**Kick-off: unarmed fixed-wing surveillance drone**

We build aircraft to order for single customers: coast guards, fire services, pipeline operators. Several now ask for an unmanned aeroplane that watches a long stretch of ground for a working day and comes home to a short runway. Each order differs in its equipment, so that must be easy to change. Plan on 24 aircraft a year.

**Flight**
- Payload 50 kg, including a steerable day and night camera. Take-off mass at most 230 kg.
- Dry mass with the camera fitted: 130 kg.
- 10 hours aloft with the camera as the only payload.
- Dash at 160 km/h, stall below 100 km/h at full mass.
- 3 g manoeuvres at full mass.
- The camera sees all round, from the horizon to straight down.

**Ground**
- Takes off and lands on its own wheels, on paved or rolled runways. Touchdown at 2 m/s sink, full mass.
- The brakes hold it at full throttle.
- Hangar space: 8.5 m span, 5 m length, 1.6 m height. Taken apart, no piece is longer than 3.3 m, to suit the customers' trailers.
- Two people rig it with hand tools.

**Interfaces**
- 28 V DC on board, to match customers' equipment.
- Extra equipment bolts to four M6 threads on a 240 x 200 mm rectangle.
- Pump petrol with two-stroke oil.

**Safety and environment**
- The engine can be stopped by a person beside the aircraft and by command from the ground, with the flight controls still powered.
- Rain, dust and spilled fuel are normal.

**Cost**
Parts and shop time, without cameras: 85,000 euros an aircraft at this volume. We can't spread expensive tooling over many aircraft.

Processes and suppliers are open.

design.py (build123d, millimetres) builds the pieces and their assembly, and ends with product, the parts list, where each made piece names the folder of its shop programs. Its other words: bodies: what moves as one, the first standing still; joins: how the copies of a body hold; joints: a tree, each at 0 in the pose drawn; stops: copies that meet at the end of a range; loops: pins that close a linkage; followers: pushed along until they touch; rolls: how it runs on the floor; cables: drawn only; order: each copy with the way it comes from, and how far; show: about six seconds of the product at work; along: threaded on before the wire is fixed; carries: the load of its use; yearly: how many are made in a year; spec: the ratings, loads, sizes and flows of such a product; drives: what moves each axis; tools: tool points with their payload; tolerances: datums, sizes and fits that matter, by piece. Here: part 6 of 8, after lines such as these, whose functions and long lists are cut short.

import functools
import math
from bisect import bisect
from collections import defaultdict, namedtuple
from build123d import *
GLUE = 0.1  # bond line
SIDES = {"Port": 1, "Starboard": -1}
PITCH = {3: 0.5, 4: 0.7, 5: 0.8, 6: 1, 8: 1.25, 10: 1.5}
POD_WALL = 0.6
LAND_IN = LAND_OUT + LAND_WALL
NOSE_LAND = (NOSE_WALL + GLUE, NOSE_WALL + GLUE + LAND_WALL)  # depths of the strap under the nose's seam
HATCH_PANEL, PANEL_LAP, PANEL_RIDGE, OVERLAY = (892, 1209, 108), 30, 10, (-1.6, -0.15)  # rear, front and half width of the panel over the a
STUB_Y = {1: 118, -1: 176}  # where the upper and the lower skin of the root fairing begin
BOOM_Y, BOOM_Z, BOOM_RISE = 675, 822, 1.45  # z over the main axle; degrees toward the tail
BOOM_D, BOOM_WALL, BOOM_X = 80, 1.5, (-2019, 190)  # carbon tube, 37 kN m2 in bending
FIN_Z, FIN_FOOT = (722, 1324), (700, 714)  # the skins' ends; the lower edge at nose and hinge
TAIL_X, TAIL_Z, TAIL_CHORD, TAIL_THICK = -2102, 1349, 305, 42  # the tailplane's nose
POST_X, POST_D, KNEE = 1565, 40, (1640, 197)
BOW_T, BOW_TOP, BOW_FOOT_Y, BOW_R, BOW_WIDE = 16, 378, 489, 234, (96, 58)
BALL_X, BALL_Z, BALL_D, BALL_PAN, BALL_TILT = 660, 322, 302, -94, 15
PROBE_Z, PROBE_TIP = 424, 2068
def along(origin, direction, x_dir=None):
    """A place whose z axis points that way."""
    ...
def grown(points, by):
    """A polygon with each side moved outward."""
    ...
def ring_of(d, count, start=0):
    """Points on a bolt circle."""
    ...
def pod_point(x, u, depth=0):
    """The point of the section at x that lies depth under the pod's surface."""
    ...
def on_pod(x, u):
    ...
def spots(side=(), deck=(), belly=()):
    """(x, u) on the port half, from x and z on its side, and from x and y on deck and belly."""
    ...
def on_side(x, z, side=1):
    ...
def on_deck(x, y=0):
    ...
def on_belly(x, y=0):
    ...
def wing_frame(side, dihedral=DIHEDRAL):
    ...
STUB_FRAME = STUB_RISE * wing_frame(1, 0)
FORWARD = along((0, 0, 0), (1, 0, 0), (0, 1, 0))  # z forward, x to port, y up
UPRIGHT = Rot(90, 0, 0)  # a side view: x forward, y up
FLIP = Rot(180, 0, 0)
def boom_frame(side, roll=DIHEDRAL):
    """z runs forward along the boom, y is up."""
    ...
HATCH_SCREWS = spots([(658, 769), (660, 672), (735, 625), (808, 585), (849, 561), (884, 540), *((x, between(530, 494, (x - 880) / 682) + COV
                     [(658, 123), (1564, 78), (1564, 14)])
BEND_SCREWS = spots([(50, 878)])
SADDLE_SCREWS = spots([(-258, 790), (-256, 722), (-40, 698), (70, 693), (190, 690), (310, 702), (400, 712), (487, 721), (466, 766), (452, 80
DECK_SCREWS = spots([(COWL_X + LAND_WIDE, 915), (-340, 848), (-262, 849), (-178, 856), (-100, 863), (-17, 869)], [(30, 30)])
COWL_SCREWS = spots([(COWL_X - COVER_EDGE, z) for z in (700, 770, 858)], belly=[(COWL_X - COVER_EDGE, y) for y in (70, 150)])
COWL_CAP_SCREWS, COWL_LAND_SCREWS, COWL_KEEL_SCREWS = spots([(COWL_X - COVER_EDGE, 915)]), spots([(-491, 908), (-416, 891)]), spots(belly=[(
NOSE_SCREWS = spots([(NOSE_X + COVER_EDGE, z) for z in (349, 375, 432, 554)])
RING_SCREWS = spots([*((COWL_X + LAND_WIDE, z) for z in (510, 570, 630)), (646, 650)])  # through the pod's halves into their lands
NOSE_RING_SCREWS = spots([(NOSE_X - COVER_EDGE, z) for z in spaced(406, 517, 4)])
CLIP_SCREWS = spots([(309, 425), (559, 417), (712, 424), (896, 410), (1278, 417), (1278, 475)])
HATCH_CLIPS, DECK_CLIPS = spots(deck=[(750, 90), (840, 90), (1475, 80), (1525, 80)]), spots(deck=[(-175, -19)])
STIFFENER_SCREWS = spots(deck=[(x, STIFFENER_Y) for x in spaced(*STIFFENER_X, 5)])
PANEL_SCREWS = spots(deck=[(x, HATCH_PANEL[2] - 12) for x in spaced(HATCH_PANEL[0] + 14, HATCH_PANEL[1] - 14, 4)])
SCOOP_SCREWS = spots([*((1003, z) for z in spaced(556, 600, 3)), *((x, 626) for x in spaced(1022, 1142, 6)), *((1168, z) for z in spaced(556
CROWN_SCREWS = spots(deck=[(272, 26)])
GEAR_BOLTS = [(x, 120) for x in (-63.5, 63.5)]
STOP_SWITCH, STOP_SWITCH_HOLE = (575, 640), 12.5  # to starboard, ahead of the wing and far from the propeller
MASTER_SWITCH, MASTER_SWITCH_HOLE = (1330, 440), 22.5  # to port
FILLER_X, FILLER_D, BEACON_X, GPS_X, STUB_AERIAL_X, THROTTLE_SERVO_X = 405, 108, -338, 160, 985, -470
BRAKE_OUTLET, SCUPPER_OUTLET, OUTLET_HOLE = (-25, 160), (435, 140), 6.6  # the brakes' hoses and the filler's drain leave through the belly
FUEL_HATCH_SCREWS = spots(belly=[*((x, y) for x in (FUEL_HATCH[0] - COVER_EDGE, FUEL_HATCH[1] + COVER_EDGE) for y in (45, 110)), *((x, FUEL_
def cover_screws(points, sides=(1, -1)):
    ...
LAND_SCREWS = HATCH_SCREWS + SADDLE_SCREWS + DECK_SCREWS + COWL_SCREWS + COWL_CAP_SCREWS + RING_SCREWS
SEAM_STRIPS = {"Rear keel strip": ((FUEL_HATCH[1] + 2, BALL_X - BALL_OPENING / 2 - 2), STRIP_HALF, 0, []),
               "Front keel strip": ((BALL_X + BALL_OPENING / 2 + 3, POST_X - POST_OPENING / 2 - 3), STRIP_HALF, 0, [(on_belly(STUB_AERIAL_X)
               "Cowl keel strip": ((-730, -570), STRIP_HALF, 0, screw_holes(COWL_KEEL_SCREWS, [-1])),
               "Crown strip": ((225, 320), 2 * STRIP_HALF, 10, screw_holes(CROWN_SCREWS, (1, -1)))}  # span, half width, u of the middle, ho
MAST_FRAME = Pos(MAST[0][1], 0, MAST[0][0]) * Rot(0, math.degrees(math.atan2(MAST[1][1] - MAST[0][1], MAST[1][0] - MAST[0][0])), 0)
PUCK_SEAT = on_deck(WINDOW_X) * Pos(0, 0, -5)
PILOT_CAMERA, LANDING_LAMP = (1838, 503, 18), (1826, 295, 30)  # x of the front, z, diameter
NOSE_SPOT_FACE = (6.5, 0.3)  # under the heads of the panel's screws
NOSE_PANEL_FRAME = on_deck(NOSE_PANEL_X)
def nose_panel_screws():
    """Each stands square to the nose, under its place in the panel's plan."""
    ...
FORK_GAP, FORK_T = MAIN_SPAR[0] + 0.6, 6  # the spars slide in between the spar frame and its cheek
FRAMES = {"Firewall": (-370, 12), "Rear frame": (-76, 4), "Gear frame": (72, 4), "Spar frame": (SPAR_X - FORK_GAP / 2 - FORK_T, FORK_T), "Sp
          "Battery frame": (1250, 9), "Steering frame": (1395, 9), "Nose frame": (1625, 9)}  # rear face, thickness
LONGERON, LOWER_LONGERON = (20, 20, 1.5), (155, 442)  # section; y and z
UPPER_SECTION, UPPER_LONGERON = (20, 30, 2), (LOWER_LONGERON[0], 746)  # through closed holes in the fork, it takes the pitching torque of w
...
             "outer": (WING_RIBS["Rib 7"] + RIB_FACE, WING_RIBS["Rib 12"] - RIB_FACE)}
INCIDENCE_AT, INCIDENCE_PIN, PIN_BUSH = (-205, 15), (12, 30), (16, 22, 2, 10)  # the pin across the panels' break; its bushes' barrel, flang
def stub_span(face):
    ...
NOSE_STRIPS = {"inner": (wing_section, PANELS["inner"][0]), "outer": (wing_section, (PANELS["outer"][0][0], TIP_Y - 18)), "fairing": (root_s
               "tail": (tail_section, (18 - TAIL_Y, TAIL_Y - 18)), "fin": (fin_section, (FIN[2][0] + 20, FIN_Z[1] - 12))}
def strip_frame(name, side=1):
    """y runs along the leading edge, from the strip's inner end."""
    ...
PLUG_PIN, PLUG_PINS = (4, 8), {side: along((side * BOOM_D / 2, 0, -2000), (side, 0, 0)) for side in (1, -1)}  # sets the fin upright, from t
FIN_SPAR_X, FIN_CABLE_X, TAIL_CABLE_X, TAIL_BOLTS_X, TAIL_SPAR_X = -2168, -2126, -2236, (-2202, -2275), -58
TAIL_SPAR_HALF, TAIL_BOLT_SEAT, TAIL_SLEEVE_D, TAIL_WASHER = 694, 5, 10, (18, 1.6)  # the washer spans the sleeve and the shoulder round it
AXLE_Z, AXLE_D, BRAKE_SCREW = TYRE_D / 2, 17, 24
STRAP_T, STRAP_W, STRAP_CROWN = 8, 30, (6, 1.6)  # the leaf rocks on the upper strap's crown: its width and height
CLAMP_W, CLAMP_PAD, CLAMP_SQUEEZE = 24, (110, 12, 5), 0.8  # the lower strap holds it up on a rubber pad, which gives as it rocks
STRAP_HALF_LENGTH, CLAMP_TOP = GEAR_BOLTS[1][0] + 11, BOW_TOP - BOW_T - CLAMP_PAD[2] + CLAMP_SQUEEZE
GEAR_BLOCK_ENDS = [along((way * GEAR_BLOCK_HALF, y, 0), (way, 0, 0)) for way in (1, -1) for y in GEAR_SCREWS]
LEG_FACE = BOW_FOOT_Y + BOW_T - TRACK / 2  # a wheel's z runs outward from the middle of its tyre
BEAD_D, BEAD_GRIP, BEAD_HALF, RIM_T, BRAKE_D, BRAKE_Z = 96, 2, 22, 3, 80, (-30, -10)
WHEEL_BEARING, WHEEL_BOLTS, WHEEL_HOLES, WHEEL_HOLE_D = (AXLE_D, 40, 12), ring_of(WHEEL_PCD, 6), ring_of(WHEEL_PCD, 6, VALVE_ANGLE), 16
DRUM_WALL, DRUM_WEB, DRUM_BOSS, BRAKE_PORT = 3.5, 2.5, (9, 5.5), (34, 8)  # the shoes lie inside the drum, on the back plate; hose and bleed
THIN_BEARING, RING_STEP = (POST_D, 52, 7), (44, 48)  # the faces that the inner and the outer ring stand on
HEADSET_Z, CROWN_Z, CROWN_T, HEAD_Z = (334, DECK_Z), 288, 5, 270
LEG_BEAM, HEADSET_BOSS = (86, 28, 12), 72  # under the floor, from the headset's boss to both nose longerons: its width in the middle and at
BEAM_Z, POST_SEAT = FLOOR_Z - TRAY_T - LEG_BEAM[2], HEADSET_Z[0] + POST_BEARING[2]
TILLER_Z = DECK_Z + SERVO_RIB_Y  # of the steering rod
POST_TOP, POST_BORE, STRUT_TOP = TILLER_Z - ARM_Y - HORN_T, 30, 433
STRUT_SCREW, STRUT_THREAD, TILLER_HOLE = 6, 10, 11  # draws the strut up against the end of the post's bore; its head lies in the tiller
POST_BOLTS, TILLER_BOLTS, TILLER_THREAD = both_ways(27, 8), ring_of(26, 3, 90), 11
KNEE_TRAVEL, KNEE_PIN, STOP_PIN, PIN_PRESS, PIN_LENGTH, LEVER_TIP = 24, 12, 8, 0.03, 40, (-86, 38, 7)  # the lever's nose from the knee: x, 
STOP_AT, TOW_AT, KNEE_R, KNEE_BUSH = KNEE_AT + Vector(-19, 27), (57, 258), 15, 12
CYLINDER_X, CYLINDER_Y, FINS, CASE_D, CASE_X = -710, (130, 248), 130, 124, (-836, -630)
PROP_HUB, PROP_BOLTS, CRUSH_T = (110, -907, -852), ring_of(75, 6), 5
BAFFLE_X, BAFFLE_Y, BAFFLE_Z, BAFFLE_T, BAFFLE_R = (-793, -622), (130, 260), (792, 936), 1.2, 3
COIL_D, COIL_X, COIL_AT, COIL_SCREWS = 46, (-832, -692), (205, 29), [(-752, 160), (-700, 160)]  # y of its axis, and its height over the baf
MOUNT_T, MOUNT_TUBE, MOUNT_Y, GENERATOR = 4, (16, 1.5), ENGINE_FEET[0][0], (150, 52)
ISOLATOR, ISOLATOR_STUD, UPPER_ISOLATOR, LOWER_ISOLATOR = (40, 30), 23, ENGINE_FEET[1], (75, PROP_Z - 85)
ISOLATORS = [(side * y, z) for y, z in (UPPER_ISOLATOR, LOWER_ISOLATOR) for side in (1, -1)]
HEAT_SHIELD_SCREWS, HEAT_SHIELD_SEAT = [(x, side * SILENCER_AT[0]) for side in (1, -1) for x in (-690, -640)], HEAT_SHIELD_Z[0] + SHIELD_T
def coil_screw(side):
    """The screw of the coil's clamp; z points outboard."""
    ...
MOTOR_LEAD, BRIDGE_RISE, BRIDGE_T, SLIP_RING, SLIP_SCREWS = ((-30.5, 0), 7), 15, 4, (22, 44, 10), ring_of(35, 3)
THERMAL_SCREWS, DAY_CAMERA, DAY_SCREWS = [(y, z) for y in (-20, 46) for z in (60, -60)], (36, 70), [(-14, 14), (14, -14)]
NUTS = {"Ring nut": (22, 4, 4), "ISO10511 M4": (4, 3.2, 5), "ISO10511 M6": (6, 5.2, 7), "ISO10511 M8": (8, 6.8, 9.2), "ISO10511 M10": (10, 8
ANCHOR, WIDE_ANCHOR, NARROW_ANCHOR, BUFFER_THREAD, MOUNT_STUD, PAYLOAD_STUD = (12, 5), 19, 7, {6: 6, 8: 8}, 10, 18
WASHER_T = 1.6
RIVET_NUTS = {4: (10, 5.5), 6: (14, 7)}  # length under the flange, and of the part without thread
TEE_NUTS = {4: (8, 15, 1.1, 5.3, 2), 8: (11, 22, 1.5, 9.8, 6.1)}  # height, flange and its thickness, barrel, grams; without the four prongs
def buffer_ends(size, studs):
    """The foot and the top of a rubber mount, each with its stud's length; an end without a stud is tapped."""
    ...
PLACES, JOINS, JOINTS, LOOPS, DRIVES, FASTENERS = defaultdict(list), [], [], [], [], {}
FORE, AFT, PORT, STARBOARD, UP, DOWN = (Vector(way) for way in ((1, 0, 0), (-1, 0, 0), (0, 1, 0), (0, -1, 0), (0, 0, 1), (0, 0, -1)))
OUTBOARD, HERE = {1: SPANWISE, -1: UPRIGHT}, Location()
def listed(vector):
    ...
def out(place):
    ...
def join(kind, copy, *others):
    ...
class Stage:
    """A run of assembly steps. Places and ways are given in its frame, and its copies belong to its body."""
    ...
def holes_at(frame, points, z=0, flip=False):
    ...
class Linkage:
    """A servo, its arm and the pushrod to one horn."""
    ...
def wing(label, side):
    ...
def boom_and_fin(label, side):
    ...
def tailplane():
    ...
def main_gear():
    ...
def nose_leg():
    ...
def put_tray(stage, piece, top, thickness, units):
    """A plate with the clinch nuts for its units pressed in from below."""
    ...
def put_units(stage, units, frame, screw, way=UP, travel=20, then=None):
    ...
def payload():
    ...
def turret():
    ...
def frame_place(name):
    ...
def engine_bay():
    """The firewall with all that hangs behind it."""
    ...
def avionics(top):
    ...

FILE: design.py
def nose_bay():
    stage, post = Stage("nose bay"), Pos(POST_X, 0)
    floor, under_nuts = put_tray(stage, "Battery floor", FLOOR_Z, TRAY_T, ON_FLOOR), DOWN * 2.5
    rear = stage.put("Steering frame", frame_place("Steering frame"), [under_nuts, FORE * 490], glue=floor)
    shelf = Stage("steering deck")
    deck = put_tray(shelf, "Steering deck", DECK_Z, TRAY_T, ON_DECK)
    stage.fit(shelf, FORE, 20)
    join("glue", deck, rear)
    beam = stage.put("Leg beam", post * Pos(0, 0, BEAM_Z + LEG_BEAM[2] / 2), DOWN, 10, glue=floor)
    headset = stage.put("Headset", post, DOWN, 130, glue=[beam, floor, deck])
    rings = [stage.bearing(name, post * Pos(0, 0, z), way, "steering", "airframe", headset) for name, z, way in (("Post bearing", HEADSET_Z[0], DOWN), ("Thin bearing", HEADSET_Z[1] - THIN_BEARING[2], UP))]
    front = stage.put("Nose frame", frame_place("Nose frame"), [under_nuts, FORE * 260], glue=[floor, deck])
    rails = stage.put_all("Nose longeron", [Pos(0, side * NOSE_LONGERON_Y, FLOOR_Z + NOSE_LONGERON[1] / 2) * FORWARD for side in (1, -1)], FORE, 800, glue=floor)
    for frame in (rear, front):
        join("glue", frame, *rails)
    linkage = Linkage("Steering", "steering", along((POST_X, 0, TILLER_Z), PORT, AFT), -1)
    linkage.put_servo(stage)
    stage.hinge("steering", "airframe", post, range=[-30, 30])
    stage.fit(nose_leg(), DOWN, 160)
    join("glue", "Steering post-1", *rings)  # with a retaining compound that lets go when warmed
    stage.put("Post sleeve", post, UP, 10, "steering")
    stage.put("Tiller", linkage.plate(ARM_Y + HORN_T / 2), UP, 10, "steering")
    stage.fasten("ISO7380 M4x16", holes_at(linkage.plate(ARM_Y + HORN_T / 2), TILLER_BOLTS, -HORN_T / 2, True), "steering")
    linkage.put_rod(stage, "steering")
    linkage.drive("steering", 60)
    put_units(stage, ON_DECK, Pos(0, 0, DECK_Z), "ISO7380 M4x8")
    return stage, floor, rails, [rear, front]


def ballast(stage):
    under, on = BALLAST_PLATES
    bottom, top = FLOOR_Z - TRAY_T - under * BALLAST_T, FLOOR_Z + on * BALLAST_T
    for face, count, way in ((FLOOR_Z - TRAY_T, under, DOWN), (FLOOR_Z, on, UP)):
        for k in range(count):
            stage.put("Ballast plate", Pos(Vector(0, 0, face) + way * (k + 0.5) * BALLAST_T), FORE, 80)
    stage.fasten(f"ISO4762 M8x{top - bottom + 12}", holes_at(HERE, BALLAST_BOLTS, bottom, True))
    stage.fasten("ISO10511 M8", holes_at(HERE, BALLAST_BOLTS, top))


def under_skin(spot, side, depth, base):
    """Where a flat nut lies against the hollow side of a wall."""
    x, u = spot[0], side * spot[1]
    place = on_pod(x, u)
    step = 0.01 * base / 2 / (pod_point(x, u + 0.01, depth) - pod_point(x, u, depth)).length
    rim = [pod_point(x, u + way * step, depth) for way in (1, -1)]
    if base == WIDE_ANCHOR:
        rim += [pod_point(x + way * base / 2, u, depth) for way in (1, -1)]
    return place * Pos(0, 0, min((place.inverse() * Pos(point)).position.Z for point in rim) - 0.03) * Rot(0, 0, 90 + 90 * side) * FLIP


def put_nuts(stage, wall, points, depth, sides=(1, -1), piece="Anchor nut"):
    base = {"Anchor nut": ANCHOR[0], "Narrow anchor nut": NARROW_ANCHOR + 1}.get(piece, WIDE_ANCHOR)
    for place in (under_skin(spot, side, depth, base) for side in sides for spot in points):
        stage.put(piece, place, out(place), 8, glue=wall)


def put_clips(stage, wall, points, sides=(1, -1)):
    put_nuts(stage, wall, points, POD_WALL, sides, "Cable saddle")
    stage.fasten("ISO7380 M4x8", cover_screws(points, sides))


def overlay_screws(stage, points):
    stage.fasten("ISO7380 M4x8", [place * Pos(0, 0, -OVERLAY[0]) for place in cover_screws(points)])


def pod_side(label, side):
    stage = Stage(f"{label} side")
    half = stage.put(f"{label} pod half", HERE)
    land = stage.put(f"{label} land", HERE, STARBOARD * side, 220, glue=half)
    put_nuts(stage, land, [spot for spot in LAND_SCREWS if spot not in BEND_SCREWS], LAND_IN, [side])
    put_nuts(stage, land, BEND_SCREWS, LAND_IN, [side], "Narrow anchor nut")
    put_nuts(stage, stage.put(f"{label} nose land", HERE, STARBOARD * side, 150, glue=land), NOSE_SCREWS + NOSE_RING_SCREWS, NOSE_LAND[1], [side])
    stage.fasten("ISO7380 M4x8", cover_screws(RING_SCREWS + NOSE_RING_SCREWS, [side]))
    put_clips(stage, half, CLIP_SCREWS, [side])
    put_nuts(stage, half, FUEL_HATCH_SCREWS, POD_WALL, [side], "Wide anchor nut")
    if side > 0:
        stage.put("Drain tube", on_belly(*SCUPPER_OUTLET), out(on_belly(*SCUPPER_OUTLET)), 22, glue=half)
        switch, nut = on_side(*MASTER_SWITCH), under_skin(*spots([MASTER_SWITCH]), side, POD_WALL, 31)
        stage.put("Master switch", switch * Pos(0, 0, 0.05), out(switch), 40)
        stage.put("Ring nut", nut, out(nut), 40)
    else:
        stage.put("Stop button", on_side(*STOP_SWITCH, side), out(on_side(*STOP_SWITCH, side)), 30)
        stage.fasten("ISO4035 M12x0.75", [on_side(*STOP_SWITCH, side) * Pos(0, 0, -POD_WALL - 0.1) * FLIP])
    return stage, half, land


def cowl(label, side):
    stage = Stage(f"{label} cowl")
    shell = stage.put(f"{label} cowl", HERE)
    put_nuts(stage, stage.put(f"{label} cowl land", HERE, STARBOARD * side, 30, glue=shell), COWL_LAND_SCREWS, LAND_IN, [side])
    if side > 0:
        put_nuts(stage, stage.put("Cowl keel strip", HERE, STARBOARD, 30, glue=shell), COWL_KEEL_SCREWS, LAND_IN, [-1])
    return stage


def saddle(label, side):
    stage, fairing = Stage(f"{label} saddle"), Stage(f"{label} fairing", STUB_FRAME)
    panel, middle = stage.put(f"{label} saddle panel", HERE), lambda face: Pos(0, side * (STUB_Y[face] + stub_span(face)[1]))
    lower = fairing.put("Lower fairing skin", middle(-1))
    ribs = fairing.put_all("Fairing rib", [Pos(0, side * y) * UPRIGHT for y in STUB_RIBS], UP, 40, glue=lower)
    strip = fairing.put("Fairing nose strip", strip_frame("fairing") * Pos(0, -sum(NOSE_STRIPS["fairing"][1]) * (side < 0)), UP, 80, glue=lower)
    upper = fairing.put(f"{label} upper fairing skin", middle(1), UP, 80, glue=[*ribs, strip])
    stage.fit(fairing, PORT * side, 100)
    join("glue", panel, upper, lower)
    if side > 0:
        put_nuts(stage, stage.put("Crown strip", HERE, DOWN, 20, glue=panel), CROWN_SCREWS, LAND_IN)
    return stage


def hatch():
    stage, mast = Stage("hatch"), Stage("mast", MAST_FRAME)
    cover = stage.put("Hatch", HERE)
    stage.put("Air scoop", HERE, PORT, 30, glue=cover)
    stage.fasten("TAPPING 2.9x9.5", cover_screws(SCOOP_SCREWS, [-1]))
    window = stage.put("Aerial window", HERE, out(PUCK_SEAT), 10, glue=cover)
    stage.put("Backup aerial", PUCK_SEAT * FLIP, -out(PUCK_SEAT), 20, glue=window)
    for label in SIDES:
        stage.put(f"{label} hatch stiffener", HERE, DOWN, 30, glue=cover)
    stage.fasten("TAPPING 2.9x9.5", cover_screws(STIFFENER_SCREWS))
    put_clips(stage, cover, HATCH_CLIPS)
    put_nuts(stage, cover, PANEL_SCREWS, POD_WALL, piece="Wide anchor nut")
    stage.put("Hatch panel", HERE, UP, 20)
    overlay_screws(stage, PANEL_SCREWS)
    step = stage.put("Mast step", HERE, DOWN, 60, glue=cover)
    foot = mast.put("Mast foot", HERE)
    stem = mast.put("Mast stem", HERE, DOWN, 75, glue=foot)
    mast.put("Mast aerial", HERE, UP, 120, glue=foot)
    halves = [mast.put("Mast half", Rot(0, 0, turn), way, 30, glue=foot) for turn, way in ((0, PORT), (180, STARBOARD))]
    mast.put("Mast cap", HERE, UP, 25, glue=halves)
    stage.fit(mast, out(MAST_FRAME), 70)
    join("glue", foot, cover)
    join("glue", stem, step)
    return stage


def nose():
    stage = Stage("nose")
    cap = stage.put("Nose cap", HERE)
    fairing = stage.put("Nose fairing", HERE, out(NOSE_PANEL_FRAME), 80)
    stage.fasten("TAPPING 2.9x9.5", [place * Pos(0, 0, -NOSE_SPOT_FACE[1]) for place in nose_panel_screws()])
    for piece, x, z, travel, wall in (("Air data probe", 0, PROBE_Z, 110, fairing), ("Pilot camera", *PILOT_CAMERA[:2], 60, fairing), ("Landing lamp", *LANDING_LAMP[:2], 25, cap)):
        stage.put(piece, Pos(x, 0, z) * FORWARD, FORE, travel, glue=wall)
    return stage


def put_bushing(stage, vessel, port, stem):
    return stage.put(f"Tank bushing {stem}", port, out(port), 12, press=vessel)


def put_tank_fitting(stage, name, vessel, ports, travel):
    """A fitting is pushed into its rubber bushing."""
    port, bushing = ports[name][0], put_bushing(stage, vessel, *ports[name])
    return stage.put(name, port * Pos(0, 0, BUSHING[1]), out(port), travel, press=bushing)


def put_edge_trims(stage, name, wall):
    corners = [Vector(0, *corner) for corner in grown(TANK_CORNERS, TANK_GAP)]
    for a, b in zip(corners, [*corners[1:], corners[0]]):
        inward = FORE.cross(b - a).normalized()
        stage.put(f"Edge trim {FRAMES[name][1]}", along((a + b) / 2 + frame_place(name).position, inward, b - a), inward, 10, glue=wall)


def put_tank(stage):
    """The tank stays in the pod. The sump, with its bushings and hoses, and both valves come out through the fuel hatch; the front outlet is reached through the tank frame."""
    vessel, sump = stage.put("Fuel tank", HERE, AFT, 830), Stage("sump")
    put_tank_fitting(stage, "Fuel sender", vessel, TANK_PORTS, 250)
    put_tank_fitting(stage, "Tank outlet", vessel, TANK_PORTS, 20)
    bushing, bowl = put_bushing(stage, vessel, *TANK_PORTS["Sump neck"]), sump.put("Sump", HERE)
    neck, *_ = [put_tank_fitting(sump, name, bowl, SUMP_PORTS, 20) for name in SUMP_PORTS]
    stage.fit(sump, DOWN, 90)
    join("press", neck, bushing)
    return vessel


def put_fuel_hatch(stage):
    lid = Stage("fuel hatch")
    hatch = lid.put("Fuel hatch", HERE)
    lid.put_all("Tank pad", [under_sump(*at) * Pos(0, 0, PAD[2] / 2) for at in SUMP_PADS], UP, 10, glue=hatch)
    stage.fit(lid, DOWN, 30)
    overlay_screws(stage, FUEL_HATCH_SCREWS)


def strut_bolts(stage, points, side, head):
    """Through the lugs on both faces of a longeron or strut, at (x, z); head is the way along y that the heads look."""
    face = lambda at, way: along((at[0], side * LOWER_LONGERON[0] + way * (LONGERON[0] / 2 + LUG_T + GLUE), at[1]), PORT * way)
    stage.fasten(f"ISO4762 M{STRUT_BOLT}x35", [face(at, head) for at in points])
    stage.fasten(f"ISO10511 M{STRUT_BOLT}", [face(at, -head) for at in points], travel=12)


def put_lugs(stage, piece, place, side, bar):
    for way in (1, -1):
        stage.put(piece, Pos(0, side * LOWER_LONGERON[0] + way * (LONGERON[0] / 2 + GLUE + LUG_T / 2)) * place * UPRIGHT, PORT * way, 10, glue=bar)


def put_strut(stage, label, side):
    (x, z), strut = STRUT_PINS[0], Stage(f"{label} strut")
    line = Pos(x, 0, z) * Rot(0, -math.degrees(math.atan2(STRUT_RUN.Y, STRUT_RUN.X)), 0)
    put_lugs(strut, "Strut lug", line, side, strut.put("Bay strut", Pos(0, side * LOWER_LONGERON[0]) * line * FORWARD))
    strut_bolts(strut, [tuple((line * Pos(LUG_BOLT, 0)).position)[::2]], side, -side)
    stage.fit(strut, UP, 60)
    strut_bolts(stage, STRUT_PINS[:1], side, -side)
    strut_bolts(stage, STRUT_PINS[1:], side, side)

def aircraft():
    stage = Stage("aircraft")
    frames = [stage.put("Spar frame", frame_place("Spar frame"))]
    lower, upper = (stage.put_all(piece, [Pos(0, side * y, z) * FORWARD for side in (1, -1)], FORE, 600, glue=frames[0]) for piece, (y, z) in (("Lower longeron", LOWER_LONGERON), ("Upper longeron", UPPER_LONGERON)))
    frames.append(stage.put("Gear frame", frame_place("Gear frame"), AFT, 460, glue=lower))
    blocks = [Pos(0, side * GEAR_BOLTS[0][1], GEAR_BLOCK_Z) for side in (1, -1)]
    stage.put_all("Gear block", blocks, AFT, 20)
    frames.append(stage.put("Rear frame", frame_place("Rear frame"), AFT, 310, glue=lower + upper))
    for wall, name, holes in zip(frames, ("Spar frame", "Gear frame", "Rear frame"), (HARNESS_HOLES + BRAKE_HOLES, BRAKE_HOLES, HARNESS_HOLES + HOSE_HOLES)):
        stage.grommets(wall, [((-y, z), d) for (y, z), d in holes], along((FRAMES[name][0], 0, 0), AFT, STARBOARD))
    stage.fasten("ISO4762 M6x16", [block * end * Pos(0, 0, FRAMES["Gear frame"][1]) for block in blocks for end in GEAR_BLOCK_ENDS])
    for longeron, side in zip(lower, (1, -1)):
        stage.put_all("Tank pad", [Pos(x, side * LOWER_LONGERON[0], TANK_Z[0] - PAD[2] / 2) for x in PADS_X], UP, 10, glue=longeron)
    put_edge_trims(stage, "Spar frame", frames[0])
    put_edge_trims(stage, "Rear frame", frames[2])
    vessel = put_tank(stage)
    stage.put_all("Fork spacer", holes_at(FORWARD, FORK_SPACERS, front_of("Spar frame")), FORE, 20)
    stage.put_all("Fork dowel", holes_at(FORWARD, FORK_DOWELS, FRAMES["Spar frame"][0]), FORE, 20, press=frames[0])
    fork, roots, shoulder = Stage("spar cheek"), [at for at, _ in ROOT_HOLES], FRAMES["Spar frame"][0] - ROOT_SHIM[1] + ROOT_PIN[1]
    cheek = fork.put("Spar cheek", frame_place("Spar cheek"))
    fork.grommets(cheek, HARNESS_HOLES, Pos(front_of("Spar cheek"), 0) * FORWARD)
    for label, side in SIDES.items():
        keeper = Stage(f"{label} nut keeper", keeper_frame(side))
        keeper.put("Nut keeper", HERE)
        keeper.fasten(f"ISO10511 M{ROOT_THREAD}", holes_at(HERE, KEEPER_NUTS, shoulder - front_of("Spar cheek")), travel=-16)
        fork.fit(keeper, FORE, 10)
        fork.fasten("ISO4762 M5x18", holes_at(keeper_frame(side), KEEPER_SCREWS, KEEPER[2]))
    stage.fit(fork, FORE, 270)
    join("glue", cheek, *upper)
    stage.fasten("ISO4762 M6x70", holes_at(FORWARD, FORK_SPACERS, FRAMES["Spar frame"][0], True))
    stage.fasten("ISO10511 M6", holes_at(FORWARD, FORK_SPACERS, front_of("Spar cheek")))
    bulkhead = Stage("tank frame")
    frames.append(bulkhead.put("Tank frame", frame_place("Tank frame")))
    plugs = [at for at, _ in either_side([PLUG_AT], PLUG_D)]
    bulkhead.put_all("Harness socket", holes_at(FORWARD, plugs, front_of("Tank frame")), FORE, 30)
    bulkhead.put_all("Ring nut", holes_at(FORWARD, plugs, FRAMES["Tank frame"][0], True), AFT, 20)
    bulkhead.put_all("Tank pad", [Pos(TANK_X[1] + PAD[2] / 2, 0, z) * FORWARD for z in END_PADS_Z], AFT, 10, glue=frames[-1])
    stage.fit(bulkhead, FORE, 800)
    join("glue", frames[-1], *lower, *upper)
    frames.append(stage.put("Bay frame", frame_place("Bay frame"), FORE, 430, glue=lower))
    frames.append(stage.put("Battery frame", frame_place("Battery frame"), FORE, 20, glue=lower))
    bay, floor, rails, nose_frames = nose_bay()
    stage.fit(bay, FORE, 420)
    join("glue", frames[-1], floor, *rails)
    join("glue", frames[-2], *rails)
    for longeron, side in zip(lower, (1, -1)):
        put_lugs(stage, "Strut foot", HERE, side, longeron)
        strut_bolts(stage, FOOT_BOLTS, side, side)
    for nut, mount, points in (("Rivet nut M6", "Payload mount", PAYLOAD_MOUNTS), ("Rivet nut", "Tray mount", TRAY_MOUNTS)):
        for k, longeron in enumerate(lower):
            stage.put_all(nut, holes_at(HERE, points[k::2], RAIL_Z - 1), UP, 16, crimp=longeron)
        stage.put_all(mount, holes_at(HERE, points, RAIL_Z), UP, 20)
    stage.fit(payload(), UP, 100)
    stage.put_all("Washer M6", holes_at(HERE, PAYLOAD_MOUNTS, PAYLOAD_TRAY_Z), UP, 5)
    stage.fasten("ISO4762 M6x40", holes_at(HERE, PAYLOAD_MOUNTS, PAYLOAD_TRAY_Z + WASHER_T))
    top = RAIL_Z + MOUNT[1] + TRAY_T
    stage.fit(avionics(top), UP, 100)
    stage.fasten("ISO10511 M4", holes_at(HERE, TRAY_MOUNTS, top))
    for label, side in SIDES.items():
        put_strut(stage, label, side)
    bay, firewall, throttle, crank = engine_bay()
    stage.fit(bay, AFT, 100)
    join("glue", firewall, *lower, *upper)
    keel = [stage.put("Rear keel strip", HERE, DOWN, 20, glue=frames[:4]),
            stage.put("Front keel strip", HERE, [DOWN * 3, PORT * 70, DOWN * 60], glue=[*frames[4:], nose_frames[0]])]  # it slides in over the mooring lug
    for label, side in SIDES.items():
        shell, half, land = pod_side(label, side)
        stage.fit(shell, PORT * side, 230)
        join("glue", half, *frames, *nose_frames, *keel)
        join("glue", land, firewall, frames[0], *frames[2:4])
    put_fuel_hatch(stage)
    stage.fit(turret(), DOWN, 240)
    stage.fasten("ISO7380 M4x10", holes_at(Pos(BALL_X, 0), DRIVE_BOLTS, PAYLOAD_TRAY_Z), then=lambda at: [UP * 100, FORE * 140, UP * 300])
    stage.put("Transponder aerial", on_belly(STUB_AERIAL_X), out(on_belly(STUB_AERIAL_X)), 20, glue=half)
    stage.put_all("Gear spacer", [Pos(x, side * y) for x, y in GEAR_BOLTS for side in (1, -1)], DOWN, 40)
    stage.put_all("Gear strap", [Pos(0, side * GEAR_BOLTS[0][1], BOW_TOP + STRAP_T / 2) * FLIP for side in (1, -1)], DOWN, 35)
    stage.fit(main_gear(), DOWN, 30)
    for label, side in SIDES.items():
        clamp = Stage(f"{label} gear clamp", Pos(0, side * GEAR_BOLTS[0][1], CLAMP_TOP))
        clamp.put("Gear pad", Pos(0, 0, CLAMP_PAD[2] / 2), UP, 10, glue=clamp.put("Gear clamp", Pos(0, 0, -STRAP_T / 2)))
        stage.fit(clamp, DOWN, 20)
    stage.fasten("ISO7380 M8x80", [Pos(x, side * y, CLAMP_TOP - STRAP_T) * FLIP for x, y in GEAR_BOLTS for side in (1, -1)])
    for name, way, then in (("Battery", UP, None), ("Nose battery", FORE, lambda at: [UP * 105, FORE * 200])):
        put_units(stage, {name: UNITS[name]}, Pos(0, 0, FLOOR_Z), "ISO7380 M4x8", way, 400, then)
    ballast(stage)
    stage.fit(nose(), [Vector(40, 0, -4), FORE * 180])
    stage.fasten("ISO7380 M4x8", cover_screws(NOSE_SCREWS))
    for label, side in SIDES.items():
        stage.fit(cowl(label, side), PORT * side, 200)
        stage.fit(saddle(label, side), PORT * side, 200)
        stage.fasten("ISO7380 M4x8", cover_screws(COWL_SCREWS + SADDLE_SCREWS + CROWN_SCREWS + COWL_KEEL_SCREWS * (side < 0), [side]))
    stage.put("Cowl cap", HERE, UP, 130)
    stage.fasten("ISO7380 M4x8", cover_screws(COWL_CAP_SCREWS + COWL_LAND_SCREWS))
    throttle.put_rod(stage, "throttle")
    throttle.drive("throttle", 150)
    stage.put("Satellite aerial", on_deck(GPS_X), out(on_deck(GPS_X)), 20, glue="Port saddle panel-1")
    for label, side in SIDES.items():
        stage.fit(wing(label, side), out(wing_frame(side) * OUTBOARD[side]), 410)
    for k, place in enumerate(holes_at(FORWARD, roots, shoulder, True), 1):  # a straight driver reaches each from under the deck cover
        pin = Stage(f"root pin {k}", place)
        pin.put("Root pin", HERE)
        pin.put("Root shim", Pos(0, 0, ROOT_PIN[1] - ROOT_SHIM[1]), DOWN, 80)
        stage.fit(pin, [AFT * 100, STARBOARD * place.position.Y, UP * 20, AFT * 190, UP * 300])
    drags = [(side * y, z) for y, z in [spar_bolt(DRAG_BOLT_Y, *DRAG_SPAR_AT)] for side in (1, -1)]
    stage.fasten("ISO4762 M8x35", holes_at(FORWARD, drags, FRAMES["Rear frame"][0], True), then=lambda at: [STARBOARD * at.Y, UP * 300])
    stage.fasten("ISO10511 M8", holes_at(FORWARD, drags, front_of("Rear frame") + REAR_SPAR[0]), then=lambda at: [STARBOARD * at.Y, UP * 300])
    join("glue", put_tank_fitting(stage, "Filler", vessel, TANK_PORTS, 250), *(f"{label} saddle panel-1" for label in SIDES))
    stage.put("Propeller", crank, AFT, 20, "propeller")
    stage.put("Crush plate", crank * Pos(0, 0, PROP_HUB[1] - CRUSH_T / 2), AFT, 10, "propeller")
    stage.fasten("ISO4762 M8x70", holes_at(crank, PROP_BOLTS, PROP_HUB[1] - CRUSH_T, True), "propeller")
    for label, side in SIDES.items():
        stage.fit(boom_and_fin(label, side), -out(boom_frame(side)), 420)
        stage.fasten("ISO7380 M8x30", [boom_frame(side) * along((0, CRADLE[2], x), (0, -1, 0)) for x in CRADLE_X])
    stage.fit(tailplane(), UP, 30)
    seats = [Pos(x, side * BOOM_Y, TAIL_Z + TAIL_BOLT_SEAT) for x in TAIL_BOLTS_X for side in (1, -1)]
    stage.put_all("Tail washer", seats, UP, 20)
    stage.fasten("ISO4762 M6x40", [seat * Pos(0, 0, TAIL_WASHER[1]) for seat in seats])
    deck = Stage("deck cover")
    cover = deck.put("Deck cover", HERE)
    deck.put("Beacon", on_deck(BEACON_X), out(on_deck(BEACON_X)), 20, glue=cover)
    put_clips(deck, cover, DECK_CLIPS, [1])
    stage.fit(deck, UP, 130)
    stage.fit(hatch(), UP, 300)
    stage.fasten("ISO7380 M4x8", cover_screws(DECK_SCREWS + HATCH_SCREWS))
    return stage.steps


ORDER = aircraft()

# ---------------------------------------------------------------- What each piece is
GREY, PALE, METAL, BLACK = "#c4c6c8 paint", "#c9c6bb paint", "aluminium", "black plastic"
AL, HARD_AL, SHEET_AL, SKIN_AL, STEEL, STAINLESS = "aluminium 6061-T6", "aluminium 7075-T6", "aluminium 5052-H32", "aluminium 6061-T4", "mild steel S235", "stainless steel 304"
MADE = {
    (SKIN_AL, GREY): [*(f"{label} {piece}" for label in SIDES for piece in ("pod half", "saddle panel", "cowl", "upper fairing skin", "aileron lid")),
        *(f"{label} {panel} {level} skin" for label in SIDES for panel in PANELS for level in ("upper", "lower")),
        "Hatch", "Deck cover", "Cowl cap", "Lower fairing skin", "Upper tail skin", "Lower tail skin", "Servo fin skin", "Plain fin skin", "Rudder lid", *SURFACE_KIND],
    (SKIN_AL, METAL): [*(f"{label} {piece}" for label in SIDES for piece in ("land", "nose land", "cowl land", "inner nose strip", "outer nose strip", "aileron doubler")),
        *SEAM_STRIPS, "Fairing nose strip", "Tail nose strip", "Fin nose strip", "Rudder doubler"],
    ("PC", GREY): ["Mast half"],  # the aerial's radome
    ("foam", "#e6dfc4 plastic"): ["Tail former", *(f"{label} {bay} {level} core" for label in SIDES for bay in CORE_BAYS for level in ("upper", "lower")),
        *(f"{label} {panel} trailing core" for label in SIDES for panel in PANELS)],
    ("PA12", GREY): [*(f"{label} {piece}" for label in SIDES for piece in ("flap lid", "elevator lid", "aileron fairing", "wing tip", "tail tip")),
        "Rudder fairing", "Air scoop", "Nose cap", "Mast foot", "Mast cap", "Compass blister", "Fin foot", "Hatch panel", "Nose fairing", "Fuel hatch"],
    (SHEET_AL, GREY): ["Port baffle", "Starboard baffle"],
    ("PA12", "#5a6470 paint"): ["Aerial window"],
    ("PA12", "#a9a7a2 paint"): ["Yoke", "Yoke cap", "Ball back", "Ball front"],
    ("PA12", "white plastic"): ["Mast step", "Spar sleeve", "Port hatch stiffener", "Starboard hatch stiffener"],
    ("plywood", "plywood"): ["Firewall", "Tank frame", "Bay frame", "Battery frame", "Steering frame", "Nose frame", "Rib 4", "Rib 5", "Rib 6", "Rib 7",
        "Rib 8", "Rib 9", "Rib 10", "Rib 11", "Rib 12", "Fairing rib", "Fin lower rib", "Fin upper rib", "Tail rib"],
    (AL, METAL): ["Payload tray", "Battery floor", "Steering deck", "Camera bench", "Avionics tray", "Slip ring bridge", "Inner boom rib",
        "Outer boom rib", "Flap servo rib", "Aileron servo rib", "Fin servo rib", "Fin top rib", "Tail servo rib", "Tiller", "Bearing spacer", "Idler cup",
        "Lower longeron", "Upper longeron", "Gear block", "Boom cradle", "Fork spacer", "Headset", "Post sleeve", "Drive housing", "Drive cap", "Drive shaft",
        "Idler pin", "Boom ring", "Boom plug", "Crush plate", "Nose longeron", "Payload beam", "Bay strut", "Strut lug", "Strut foot", "Root rib",
        "Inner spar", "Drag spar", "Flap spar", "Aileron spar", "Elevator spar", "Rudder spar", "Hinge bracket", "Wing hinge plate", "Tail hinge plate", "Wing surface rib", "Tail surface rib"],
    (HARD_AL, METAL): ["Rear frame", "Gear frame", "Spar frame", "Spar cheek", "Outer spar", "Nut keeper", "Gear spacer", "Leg beam", "Root block",
        "Drag block", *(f"{arm} servo arm" for arm in ARMS), "Mast stem", "Fin spar", "Tail spar", "Steering post"],
    (STAINLESS, "steel"): ["Fire shield", "Heat shield", "Flap hinge rod", "Aileron hinge rod", "Elevator hinge rod", "Rudder hinge rod"],
    ("rubber NBR", "black rubber"): ["Tank pad", "Tank stop", "Gear pad"],
    ("foam", "black rubber"): ["Ball gasket"],
    (AL, GREY): ["Flap horn", "Aileron horn", "Elevator horn", "Rudder horn"],
    (STEEL, "zinc steel"): ["Trim weight", "Ballast plate"],
    (HARD_AL, GREY): ["Gear bow"],
    ("PA6", "#e8e4d4 plastic"): ["Fuel tank", "Sump"],
    ("FR4", "green plastic"): ["Distribution board"],
    (AL, "#55524e paint"): ["Wheel hub"],
    ("alloy steel 42CrMo4", "zinc steel"): ["Main axle"],
    (AL, PALE): ["Leg head", "Crown plate", "Fork packer"],
    (AL, "black paint"): ["Mooring lug"],
    (SHEET_AL, METAL): ["Throttle bracket"],
    (HARD_AL, "#6a6862 paint"): ["Gear strap", "Gear clamp"],
    (AL, "#a5a3a0 paint"): ["Wheel rim"],
    (HARD_AL, PALE): ["Leg cheek", "Leg rocker", "Fork blade"],
    (STEEL, "black paint"): ["Mount ring", "Mount foot", "Upper mount tube", "Middle mount tube", "Lower mount tube"],
}


def threads(d, points, z0, z1, frame=HERE, male=False, pitch=None):
    return [{"male": male, "d": d, "pitch": pitch or PITCH[d], "from": listed((frame * Pos(*at, z0)).position), "to": listed((frame * Pos(*at, z1)).position)} for at in points]


def bought(name, material, finish, grams, *tapped):
    return {"bought": name, "material": material, "finish": finish, "grams": grams, **({"threads": sum(tapped, [])} if tapped else {})}


def buffer(size, d, grams, studs=(0, 0)):
    ends = [threads(d, MIDDLE, 0, stud or -BUFFER_THREAD[d], end, bool(stud)) for end, stud in buffer_ends(size, studs)]
    kind = f"two studs {studs[0]} mm" if all(studs) else f"stud {studs[0]} mm and tapped hole" if any(studs) else "two tapped holes"
    return bought(f"rubber buffer mount {size[0]} x {size[1]} M{d}, {kind}", "rubber CR", "black rubber", grams, *ends)


MIDDLE, PAYLOAD_KG = [(0, 0)], 50
ENGINE = "two-stroke petrol motor, boxer twin 498 cc, 28 kW at 6500 rpm, injected, with 1 kW generator and silencers"
BRAKE, MOTOR = "hydraulic drum brake 80 x 16 with leading and trailing shoe, 40 N m at 40 bar", "frameless brushless motor 70 x 18, potted, 28 V 8.2 A, 1.25 N m, 3.5 N m peak"
ENCODER, SLIP = "magnetic encoder ring and reader 49, bore 25, absolute 18 bit", "capsule slip ring 22, 18 ways, 28 V 5 A"
THIN, WHEEL, ROD_END = "thin section bearing 40 x 52 x 7, radial, sealed, 3.4 kN", "wheel 122 x 40 with rubber tyre and ball bearings", "female rod end M4, right-hand, bore 4, 4 kN"
STRUT, ANGULAR = "gas spring with hydraulic damper 30 x 191, stroke 35, 600 N extended, 120 J a stroke at 4 kN", "angular contact ball bearing 7908, 40 x 62 x 12, sealed, 11 kN"
BOUGHT = {
    "Engine": bought(ENGINE, "aluminium A356", "#33322f paint", 16400,  # 18 kg with its bearer, throttle body, fuel line and valves
                     threads(5, [(x, side * y) for x, y in COIL_SCREWS for side in (1, -1)], BAFFLE_Z[1] - BAFFLE_T, BAFFLE_Z[1] - BAFFLE_T - 14), threads(5, HEAT_SHIELD_SCREWS, HEAT_SHIELD_SEAT, HEAT_SHIELD_SEAT + 10)),
    "Engine bearer": bought(ENGINE, AL, METAL, 900, threads(8, ISOLATORS, CASE_X[1], CASE_X[1] - ISOLATOR_STUD - 2, FORWARD)),
    "Throttle body": bought(ENGINE, "aluminium A356", METAL, 560),
    "Fuel line": bought(ENGINE, STAINLESS, "#c9bfa6 paint", 90),
    "Decompressor": bought(ENGINE, STAINLESS, "steel", 25),
    "Crankshaft": bought(ENGINE, "alloy steel 42CrMo4", "steel", 1100, threads(8, PROP_BOLTS, PROP_HUB[2], PROP_HUB[2] + 12)),
    "Throttle lever": bought(ENGINE, AL, METAL, 40, threads(4, [arm_tip(LINKS["Throttle"])], -ARM_Y, -ARM_Y - HORN_T, UPRIGHT)),
    **{f"{label} ignition coil": bought(f"ignition coil 28 V 40 W, {label.lower()} hand", "PBT-GF30", BLACK, 450, threads(5, MIDDLE, 0, -10, coil_screw(side))) for label, side in SIDES.items()},
    "Engine isolator": buffer(ISOLATOR, 8, 85, (ISOLATOR_STUD, 0)),
    "Tray mount": buffer(MOUNT, 4, 7, (MOUNT_STUD, MOUNT_STUD)),
    "Payload mount": buffer(PAYLOAD_MOUNT, 6, 28, (PAYLOAD_STUD, 0)),
    "Boom": bought(f"roll-wrapped carbon tube {BOOM_D} x {BOOM_WALL}, 130 GPa, cut to {BOOM_X[1] - BOOM_X[0]} and drilled", "carbon fibre", GREY, 1270),
    "Propeller": bought("two-blade pusher propeller 33 x 21 inch, laminated maple", "maple", "#e0b184 paint", 1050),
    **{f"{name} case": bought(f"brushless servo actuator 28 V, {s.rated} N m, {s.peak} N m peak, steel gears, CAN", AL, "black paint", s.grams - 20, threads(3, servo_screws(s), 0, -7)) for name, s in SERVOS.items()},
    **{f"{name} shaft": bought(f"brushless servo actuator 28 V, {s.rated} N m, {s.peak} N m peak, steel gears, CAN", "stainless steel 420", "steel", 20, threads(4, MIDDLE, SHAFT_END, SHAFT_END - 10)) for name, s in SERVOS.items()},
    "Rod end": bought(ROD_END, "steel C45", "zinc steel", 8, threads(4, MIDDLE, SHANK, SHANK - ROD_THREAD, FORWARD)),
    "Rod end ball": bought(ROD_END, "bearing steel 100Cr6", "steel", 3),
    **{name: bought(unit.label, AL, "black paint", unit.grams) for name, unit in UNITS.items()},
    "Anchor nut": bought("bonded self-locking anchor nut M4", STAINLESS, "steel", 2, threads(4, MIDDLE, 0, ANCHOR[1])),
    "Wide anchor nut": bought(f"bonded self-locking anchor nut M4, base {WIDE_ANCHOR}", STAINLESS, "steel", 3, threads(4, MIDDLE, 0, ANCHOR[1])),
    "Narrow anchor nut": bought(f"bonded self-locking two-lug anchor nut M4, base {NARROW_ANCHOR} x {WIDE_ANCHOR}", STAINLESS, "steel", 2, threads(4, MIDDLE, 0, ANCHOR[1])),
    "Cable saddle": bought("bonded self-locking anchor nut M4 with cable tie lug", STAINLESS, "steel", 3, threads(4, MIDDLE, 0, ANCHOR[1])),
    "Main tyre": bought("tyre 194 x 60 with inner tube and bent valve, for a split 96 mm rim", "rubber", "black rubber", 840),
    "Nose wheel": bought(WHEEL, "rubber", "black rubber", 380),
    "Nose wheel sleeve": bought(WHEEL, "steel C45", "steel", 30),
    "Brake body": bought(BRAKE, "aluminium A380", METAL, 260, threads(8, [(0, BRAKE_SCREW)], LEG_FACE, LEG_FACE + 14)),
    "Brake drum": bought(BRAKE, "steel C45", "blackened steel", 225, threads(5, WHEEL_BOLTS, BRAKE_Z[1], BRAKE_Z[1] - DRUM_BOSS[1])),
    "Arm washer": bought("large or penny washer ISO7093 M4, 12 x 1, zinc steel", STEEL, "zinc steel", 0.8),
    "Sealing washer": bought("bonded seal M4, 4.5 x 7 x 1, nitrile", STEEL, "zinc steel", 0.2),
    "Cable seal": bought("split cable seal for a 10 mm bore and a 6 mm cable", "rubber EPDM", "black rubber", 0.6),
    "Hinge bush": bought("sintered bronze bush 4 x 8 x 8", "sintered bronze", "bronze", 2),
    "Fork dowel": {"bought": "ISO2338 {}x{}".format(*FORK_DOWEL)},
    "Axle washer": bought("large or penny washer ISO7093 M8, 24 x 2, zinc steel", STEEL, "zinc steel", 6),
    "Tail washer": bought("large or penny washer ISO7093 M6, 18 x 1.6, zinc steel", STEEL, "zinc steel", 2.8),
    "Plug pin": {"bought": "ISO2338 {}x{}".format(*PLUG_PIN)},
    "Root pin": bought("shoulder screw 12 x 60, M10, ISO 7379, 12.9", "alloy steel 12.9", "blackened steel", 75.7, threads(SHOULDER_SCREW_M, MIDDLE, -SHOULDER_SCREW_NECKW, -SHOULDER_SCREW_B, male=True)),
    "Root shim": bought("support washer DIN 988 S 12 x 18 x 1.2, hardened", "spring steel", "steel", 1.3),
    "Leg strut": bought(STRUT, "alloy steel 42CrMo4", "blackened steel", 330, threads(STRUT_SCREW, MIDDLE, STRUT_TOP, STRUT_TOP - STRUT_THREAD)),
    "Leg strut rod": bought(STRUT, "hardened shaft steel", "chrome", 130),
    "Knee bush": bought(f"sintered bronze bush 12 x 16 x {KNEE_BUSH}", "sintered bronze", "bronze", 7),
    "Pin bush": bought("sintered bronze flanged bush 12 x 16 x 12", "sintered bronze", "bronze", 9),
    "Incidence pin": {"bought": "ISO2338 {}x{}".format(*INCIDENCE_PIN)},
    "Knee pin": {"bought": f"ISO2338 {KNEE_PIN}x{PIN_LENGTH}"},
    **{name: {"bought": f"ISO2338 {STOP_PIN}x{PIN_LENGTH}"} for name in ("Stop pin", "Tow pin")},
    "Insert": {"bought": "INSERT M4x8"},
    "Clinch nut": {"bought": "CLINCH M4"},
    "Board standoff": {"bought": f"STANDOFF M3x{TRAY_T + SPACER}"},
    "Washer": {"bought": "ISO7089 M8"},
    "Washer M6": {"bought": "ISO7089 M6"},
    **{name: bought(f"blind rivet nut M{d}, flat head, sheet 0.5-3, steel", STEEL, "zinc steel", grams, threads(d, MIDDLE, -RIVET_NUTS[d][1], -RIVET_NUTS[d][0])) for name, d, grams in (("Rivet nut", 4, 1.4), ("Rivet nut M6", 6, 4))},
    **{f"Edge trim {t}": bought(f"U-channel edge trim for {t} mm plate, {EDGE_TRIM[0]} long, fuel-proof", "rubber NBR", "black rubber", t + 3) for t in (FRAMES["Rear frame"][1], FORK_T)},
    **{f"Tee nut M{d}": bought(f"tee nut M{d} x {height}, four prongs, steel", STEEL, "zinc steel", grams, threads(d, MIDDLE, t - height, t)) for d, (height, _, t, _, grams) in TEE_NUTS.items()},
    "Ring nut": bought("ring nut M22 x 1 for panel fittings, 27 across flats", "brass C360", "steel", 8, threads(22, MIDDLE, 0, NUTS["Ring nut"][1], pitch=1)),
    **{f"Tank bushing {stem}": bought(f"push-in tank bushing for a {stem} mm stem, fuel-proof", "rubber NBR", "black rubber", stem / 5) for _, stem in TANK_PORTS.values()},
    **{f"{name} {ring} ring": {"bought": f"BEARING {size}"} for name, size in (("Wheel bearing", 6203), ("Idler bearing", 6001)) for ring in ("inner", "outer")},
    "Thin bearing inner ring": bought(THIN, "bearing steel 100Cr6", "steel", 15),
    "Thin bearing outer ring": bought(THIN, "bearing steel 100Cr6", "steel", 17),
    "Post bearing inner ring": bought(ANGULAR, "bearing steel 100Cr6", "steel", 45),
    "Post bearing outer ring": bought(ANGULAR, "bearing steel 100Cr6", "steel", 65),
    "Motor stator": bought(MOTOR, "electrical steel M270-35A", "copper", 270),
    "Motor rotor": bought(MOTOR, STEEL, "steel", 112),
    "Encoder ring": bought(ENCODER, "stainless steel 430", "steel", 38),
    "Encoder reader": bought(ENCODER, "FR4", "green plastic", 4),
    "Slip ring stator": bought(SLIP, "ABS", BLACK, 35),
    "Slip ring rotor": bought(SLIP, "ABS", BLACK, 10),
    "Bridge spacer": bought(f"aluminium round spacer M3 x {BRIDGE_RISE}, plain, outside 6", AL, METAL, 1),
    "Tail sleeve": bought(f"aluminium round spacer M6 x {TAIL_Z + TAIL_BOLT_SEAT - FIN_Z[1]}, plain, outside {TAIL_SLEEVE_D}", AL, METAL, 4),
    **{f"Grommet {d}": bought(f"flanged rubber grommet for a {d} mm hole", "rubber EPDM", "black rubber", round(d / 20, 1)) for d in (MOTOR_LEAD[1], CABLE_HOLE, HOSE_HOLES[0][1], HARNESS_D)},
    "Thermal camera": bought("cooled thermal camera with zoom lens and gyro, 28 V 25 W", AL, "black paint", 2300, threads(4, THERMAL_SCREWS, 0, -9)),
    "Day camera": bought("daylight block camera with zoom lens, 28 V 4 W", AL, "black paint", 190, threads(3, DAY_SCREWS, 0, -7)),
    "Infrared window": bought("coated germanium window 168 x 3", "glass", "#94847c paint", 350),
    "Daylight window": bought("coated glass window 56 x 3", "glass", "#2e2018 paint", 19),
    "Port lamp": bought("navigation lamp, red LED, 28 V 4 W", "PC", "#8c1420 plastic", 60),
    "Starboard lamp": bought("navigation lamp, green LED, 28 V 4 W", "PC", "#14604a plastic", 60),
    "Tail lamp": bought("position lamp, amber LED, 28 V 3 W", "PC", "#e8863c plastic", 20),
    "Beacon": bought("LED beacon 28 V 10 W", "PC", "#e6e2cc plastic", 70),
    "Landing lamp": bought("LED landing lamp 28 V 8 W", AL, "#e6dcb4 plastic", 35),
    "Pilot camera": bought("bullet camera 18, 28 V 2 W", AL, "black paint", 35),
    "Satellite aerial": bought("satellite navigation patch aerial 70", "ASA", GREY, 90),
    "Transponder aerial": bought("transponder stub aerial", "ASA", GREY, 30),
    "Mast aerial": bought("collinear rod aerial 8 x 540", "brass C260", "brass", 110),
    "Air data probe": bought("pitot-static probe 12, heated, 28 V 20 W", STAINLESS, "#5a5654 paint", 90),
    "Compass": bought("magnetometer 28 V 1 W, CAN", "ABS", BLACK, 20),
    "Fuel sender": bought("capacitive fuel level sender 28 V 1 W", AL, METAL, 120),
    "Tank outlet": bought("tank elbow with barb for 8 x 12 fuel hose", "brass C360", "brass", 30),
    "Sump inlet": bought("tank elbow with non-return flap and barb for 8 x 12 fuel hose", "brass C360", "brass", 32),
    "Sump return": bought("tank elbow with barb for 8 x 12 fuel return hose", "brass C360", "brass", 30),
    "Drain tube": bought("flanged overboard drain tube 6.5 x 34", AL, METAL, 2),
    "Sump neck": bought("tank connecting sleeve 25, with collar", AL, METAL, 10),

    "Drain valve": bought("push-to-drain fuel valve with spout, for a 12 mm bushing", "brass C360", "brass", 24),
    "Fuel valve": bought("bulkhead fuel solenoid valve 22, normally closed, bore 6, 8 mm barbs, 28 V 8 W", STAINLESS, "steel", 190, threads(22, MIDDLE, 0, -20, male=True, pitch=1)),
    "Return valve": bought("bulkhead fuel non-return valve 22, opens at 0.1 bar, bore 6, 8 mm barbs", STAINLESS, "steel", 90, threads(22, MIDDLE, 0, -20, male=True, pitch=1)),
    "Backup aerial": bought("UHF puck aerial 76", "ASA", BLACK, 60),
    **{name: bought(f"firewall bulkhead connector 22, keyed, {poles}", STAINLESS, "steel", 60, threads(22, MIDDLE, 0, -20, male=True, pitch=1))
       for name, poles in (("Generator socket", "3 poles, 28 V 46 A"), ("Engine socket", "19 poles, 28 V 13 A"))},
    "Filler": bought("fuel filler neck with vented flush cap and drained scupper", AL, "#9da0a3 paint", 330),
    "Harness socket": bought("circular bulkhead connector 22, keyed, 12 poles, 28 V 23 A", AL, "#4a5038 paint", 35, threads(22, MIDDLE, 0, -20, male=True, pitch=1)),
    "Master switch": bought("battery master switch 22 mm, flush key, 28 V 50 A", STAINLESS, GREY, 70, threads(22, MIDDLE, 0, -12, male=True, pitch=1)),
    "Stop button": bought("latching stop button 12 mm, normally closed, 28 V 2 A", STAINLESS, BLACK, 15, threads(12, MIDDLE, 0, -14, male=True, pitch=0.75)),
    **{name: {"bought": size} for name, size in FASTENERS.items()},
}
PIECES = {**{name: {"folder": name.lower().replace(" ", "_"), "material": material, "finish": finish} for (material, finish), names in MADE.items() for name in names}, **BOUGHT}

# ---------------------------------------------------------------- Harness
# Supply rails
#   28 V bus, 36 A: generator (1 kW) -> three-phase cable, through its socket in the firewall -> voltage regulator -> board J1;
#       the two batteries (21 Ah together) reach J2 through the master switch, and the bus through a 30 A fuse. Each branch below has its own fuse.
#   Computer A and Computer B, 3 A each: the flight computer's two feeds -> inertial unit, air data unit, satellite receiver, fuel sender. It has data leads to both radios.
#       They bring its two CAN pairs to the board: A goes on to the port wing, the nose and the payload, B to the starboard wing and the engine.
#   Radio, 5 A, which feeds the pilot camera. Backup radio, 2 A. Brakes, 3 A: the brake unit (2.1 A), which the flight computer commands by a lead of its own.
#       Its two hoses bring 40 bar to the wheels: 2 x 40 N m hold 820 N, against 660 N of standing thrust.
#   Nose, 7.5 A: steering servo (4 A peak).
#   Payload, 10 A, with CAN A, which brings the turret its commands and the transponder its code and altitude: the transponder, and the ball drive, which
#       feeds the pan motor (8.2 A rated, 23 A peak in its phases, 5 A from the bus) and reads its encoder.
#       The tilt motor's driver rides in the ball and reads its encoder and the gyro there, so that the slip ring carries no phases:
#       28 V and return on two ways each (6.2 A peak with the three cameras), CAN on 2, video on 6, screen on 1, and 5 to spare. The video goes on to the radio.
#   Port wing and Starboard wing, 15 A each, on cores of 1.5 mm2: socket in the tank frame -> flap servo -> aileron servo (4 A peak each), and to starboard the compass;
#       and through the boom: rudder servo -> elevator servo (2.5 A peak each).
#   Lamps, 3 A: a pair of its own in the wing and boom cables, which loops through the servos' plugs -> tip lamps, tail lamps; and the beacon.
#       Landing lamp, 2 A. Probe heater, 2 A.
#       A transistor on the board switches each of these three, and is off until an open-collector output of the flight computer pulls its switch signal down.
#   Engine, 10 A, through relay K1: engine controller -> fuel valve, and through the firewall's socket -> ignition coils, injectors and crank sensor, fuel pump, throttle servo.
# Every servo has its driver and its encoder in its case.
# Hoses are drawn without their clips, cables without their ties and without the in-line plugs at wing roots, panel breaks, booms, tailplane and covers
# The engine is started on the ground with a hand-held starter on the crush plate, which is not drawn
# The stop button and the flight computer's run signal lie in series with K1's coil: either stops ignition and pump and shuts the fuel valve, and the surfaces stay powered.
CABLES = []


def cable(d, *points, finish="black rubber", bend=4):
    """Straight runs between corners, which are rounded. A point is a place on the airframe, or (body, place)."""
    bodies, spots = zip(*((p[0], Vector(p[1])) if isinstance(tuple(p)[0], str) else ("airframe", Vector(p)) for p in points))
    through = []
    for k, (a, b) in enumerate(zip(spots, spots[1:])):
        way, length = (b - a).normalized(), (b - a).length
        ends = [0 if i in (0, len(spots) - 1) else min(bend * d, length * (0.48 if 0 < k < len(spots) - 2 else 0.9)) for i in (k, k + 1)]
        through += [[bodies[k], listed(a + way * ends[0]), listed(way)], [bodies[k + 1], listed(b - way * ends[1]), listed(way)]]
    CABLES.append({"d": d, "finish": finish, "through": through})


def within(frame, *points, side=1, body=None):
    spots = [(frame * Pos(x, side * y, z)).position for x, y, z in points]
    return [(body, spot) for spot in spots] if body else spots


def socket(name, dx=0, dy=0, rise=0):
    """On a unit's socket, or that far above it."""
    return (PLACES[name][0] * Pos(dx, dy, UNITS[name].size[2] + rise)).position


def terminal(name, dx=0, rise=0):
    return (PLACES["Distribution board"][0] * Pos(dx, 0) * Pos(*TERMINALS[name], BOARD[2] + rise)).position


def plugged(place, name, rise, *offset):
    """The last two points of a cable that comes down on a socket or terminal."""
    return [place(name, *offset, rise=rise), place(name, *offset)]


def jumper(d, start, end):
    cable(d, *start[::-1], *end)


def over_tank(side, y, z, rear=front_of("Firewall") + 18):
    """Through the frames' holes, from the front; y runs outward and z up from the middle of the hole on that side."""
    return [(x, side * (HARNESS[0] + y), HARNESS[1] + z) for x in (front_of("Tank frame") + 45, rear)]


def behind_firewall(side, y, z, reach):
    """From a socket's rear end, straight aft."""
    return [(front_of("Firewall") - 22 - x, side * (HARNESS[0] + y), HARNESS[1] + z) for x in (0, reach)]


def at_computer(k, rise):
    """The last two points of one of the flight computer's leads."""
    return plugged(socket, "Flight computer", rise, *ring_of(20, 10)[k])


def power_harness():
    jumper(8, plugged(terminal, "Regulator", 100), plugged(socket, "Voltage regulator", 55, -5, -5))
    cable(10, *plugged(socket, "Voltage regulator", 90, 4, 3)[::-1], (900, -10, 680), *over_tank(1, -4.5, -4.5))
    cable(10, *behind_firewall(1, 0, 0, 70), (-520, 40, 830), (CASE_X[1] + GENERATOR[1], 40, 830))
    master = lambda dx: within(on_side(*MASTER_SWITCH), (dx, 0, -68), (dx, 0, -35))
    cable(7, *plugged(terminal, "Battery", 125)[::-1], (1240, 104, 600), (master(5)[0].X, 104, 560), *master(5))
    cable(7, *plugged(socket, "Battery", 45, -4, 6)[::-1], (master(-5)[0].X, 104, 620), *master(-5))
    cable(6, *plugged(socket, "Battery", 35, 8, -2)[::-1], (1420, 0, 600), (1640, 0, 515), *plugged(socket, "Nose battery", 36))
    for label, side in SIDES.items():
        plug = Vector(front_of("Tank frame") + 18, side * PLUG_AT[0], PLUG_AT[1])
        cable(7, *plugged(terminal, f"{label} wing", 160)[::-1], (720, side * 110, 700), plug + FORE * 60, plug)
        cable(3, *plugged(terminal, "Lamps", 150, side * 2)[::-1], (720, side * 110, 692), plug + Vector(60, 0, -7), plug + DOWN * 7)
    inside = lambda x: (front_of("Tank frame") - x, PLUG_AT[0], PLUG_AT[1] + 8)
    cable(3, inside(22), inside(59), (360, HARNESS[0], HARNESS[1] + 18), (310, HARNESS[0], HARNESS[1] + 9), over_tank(1, 0, 9, -200)[1], *within(on_deck(BEACON_X), (0, 0, -60), (0, 0, -14)))
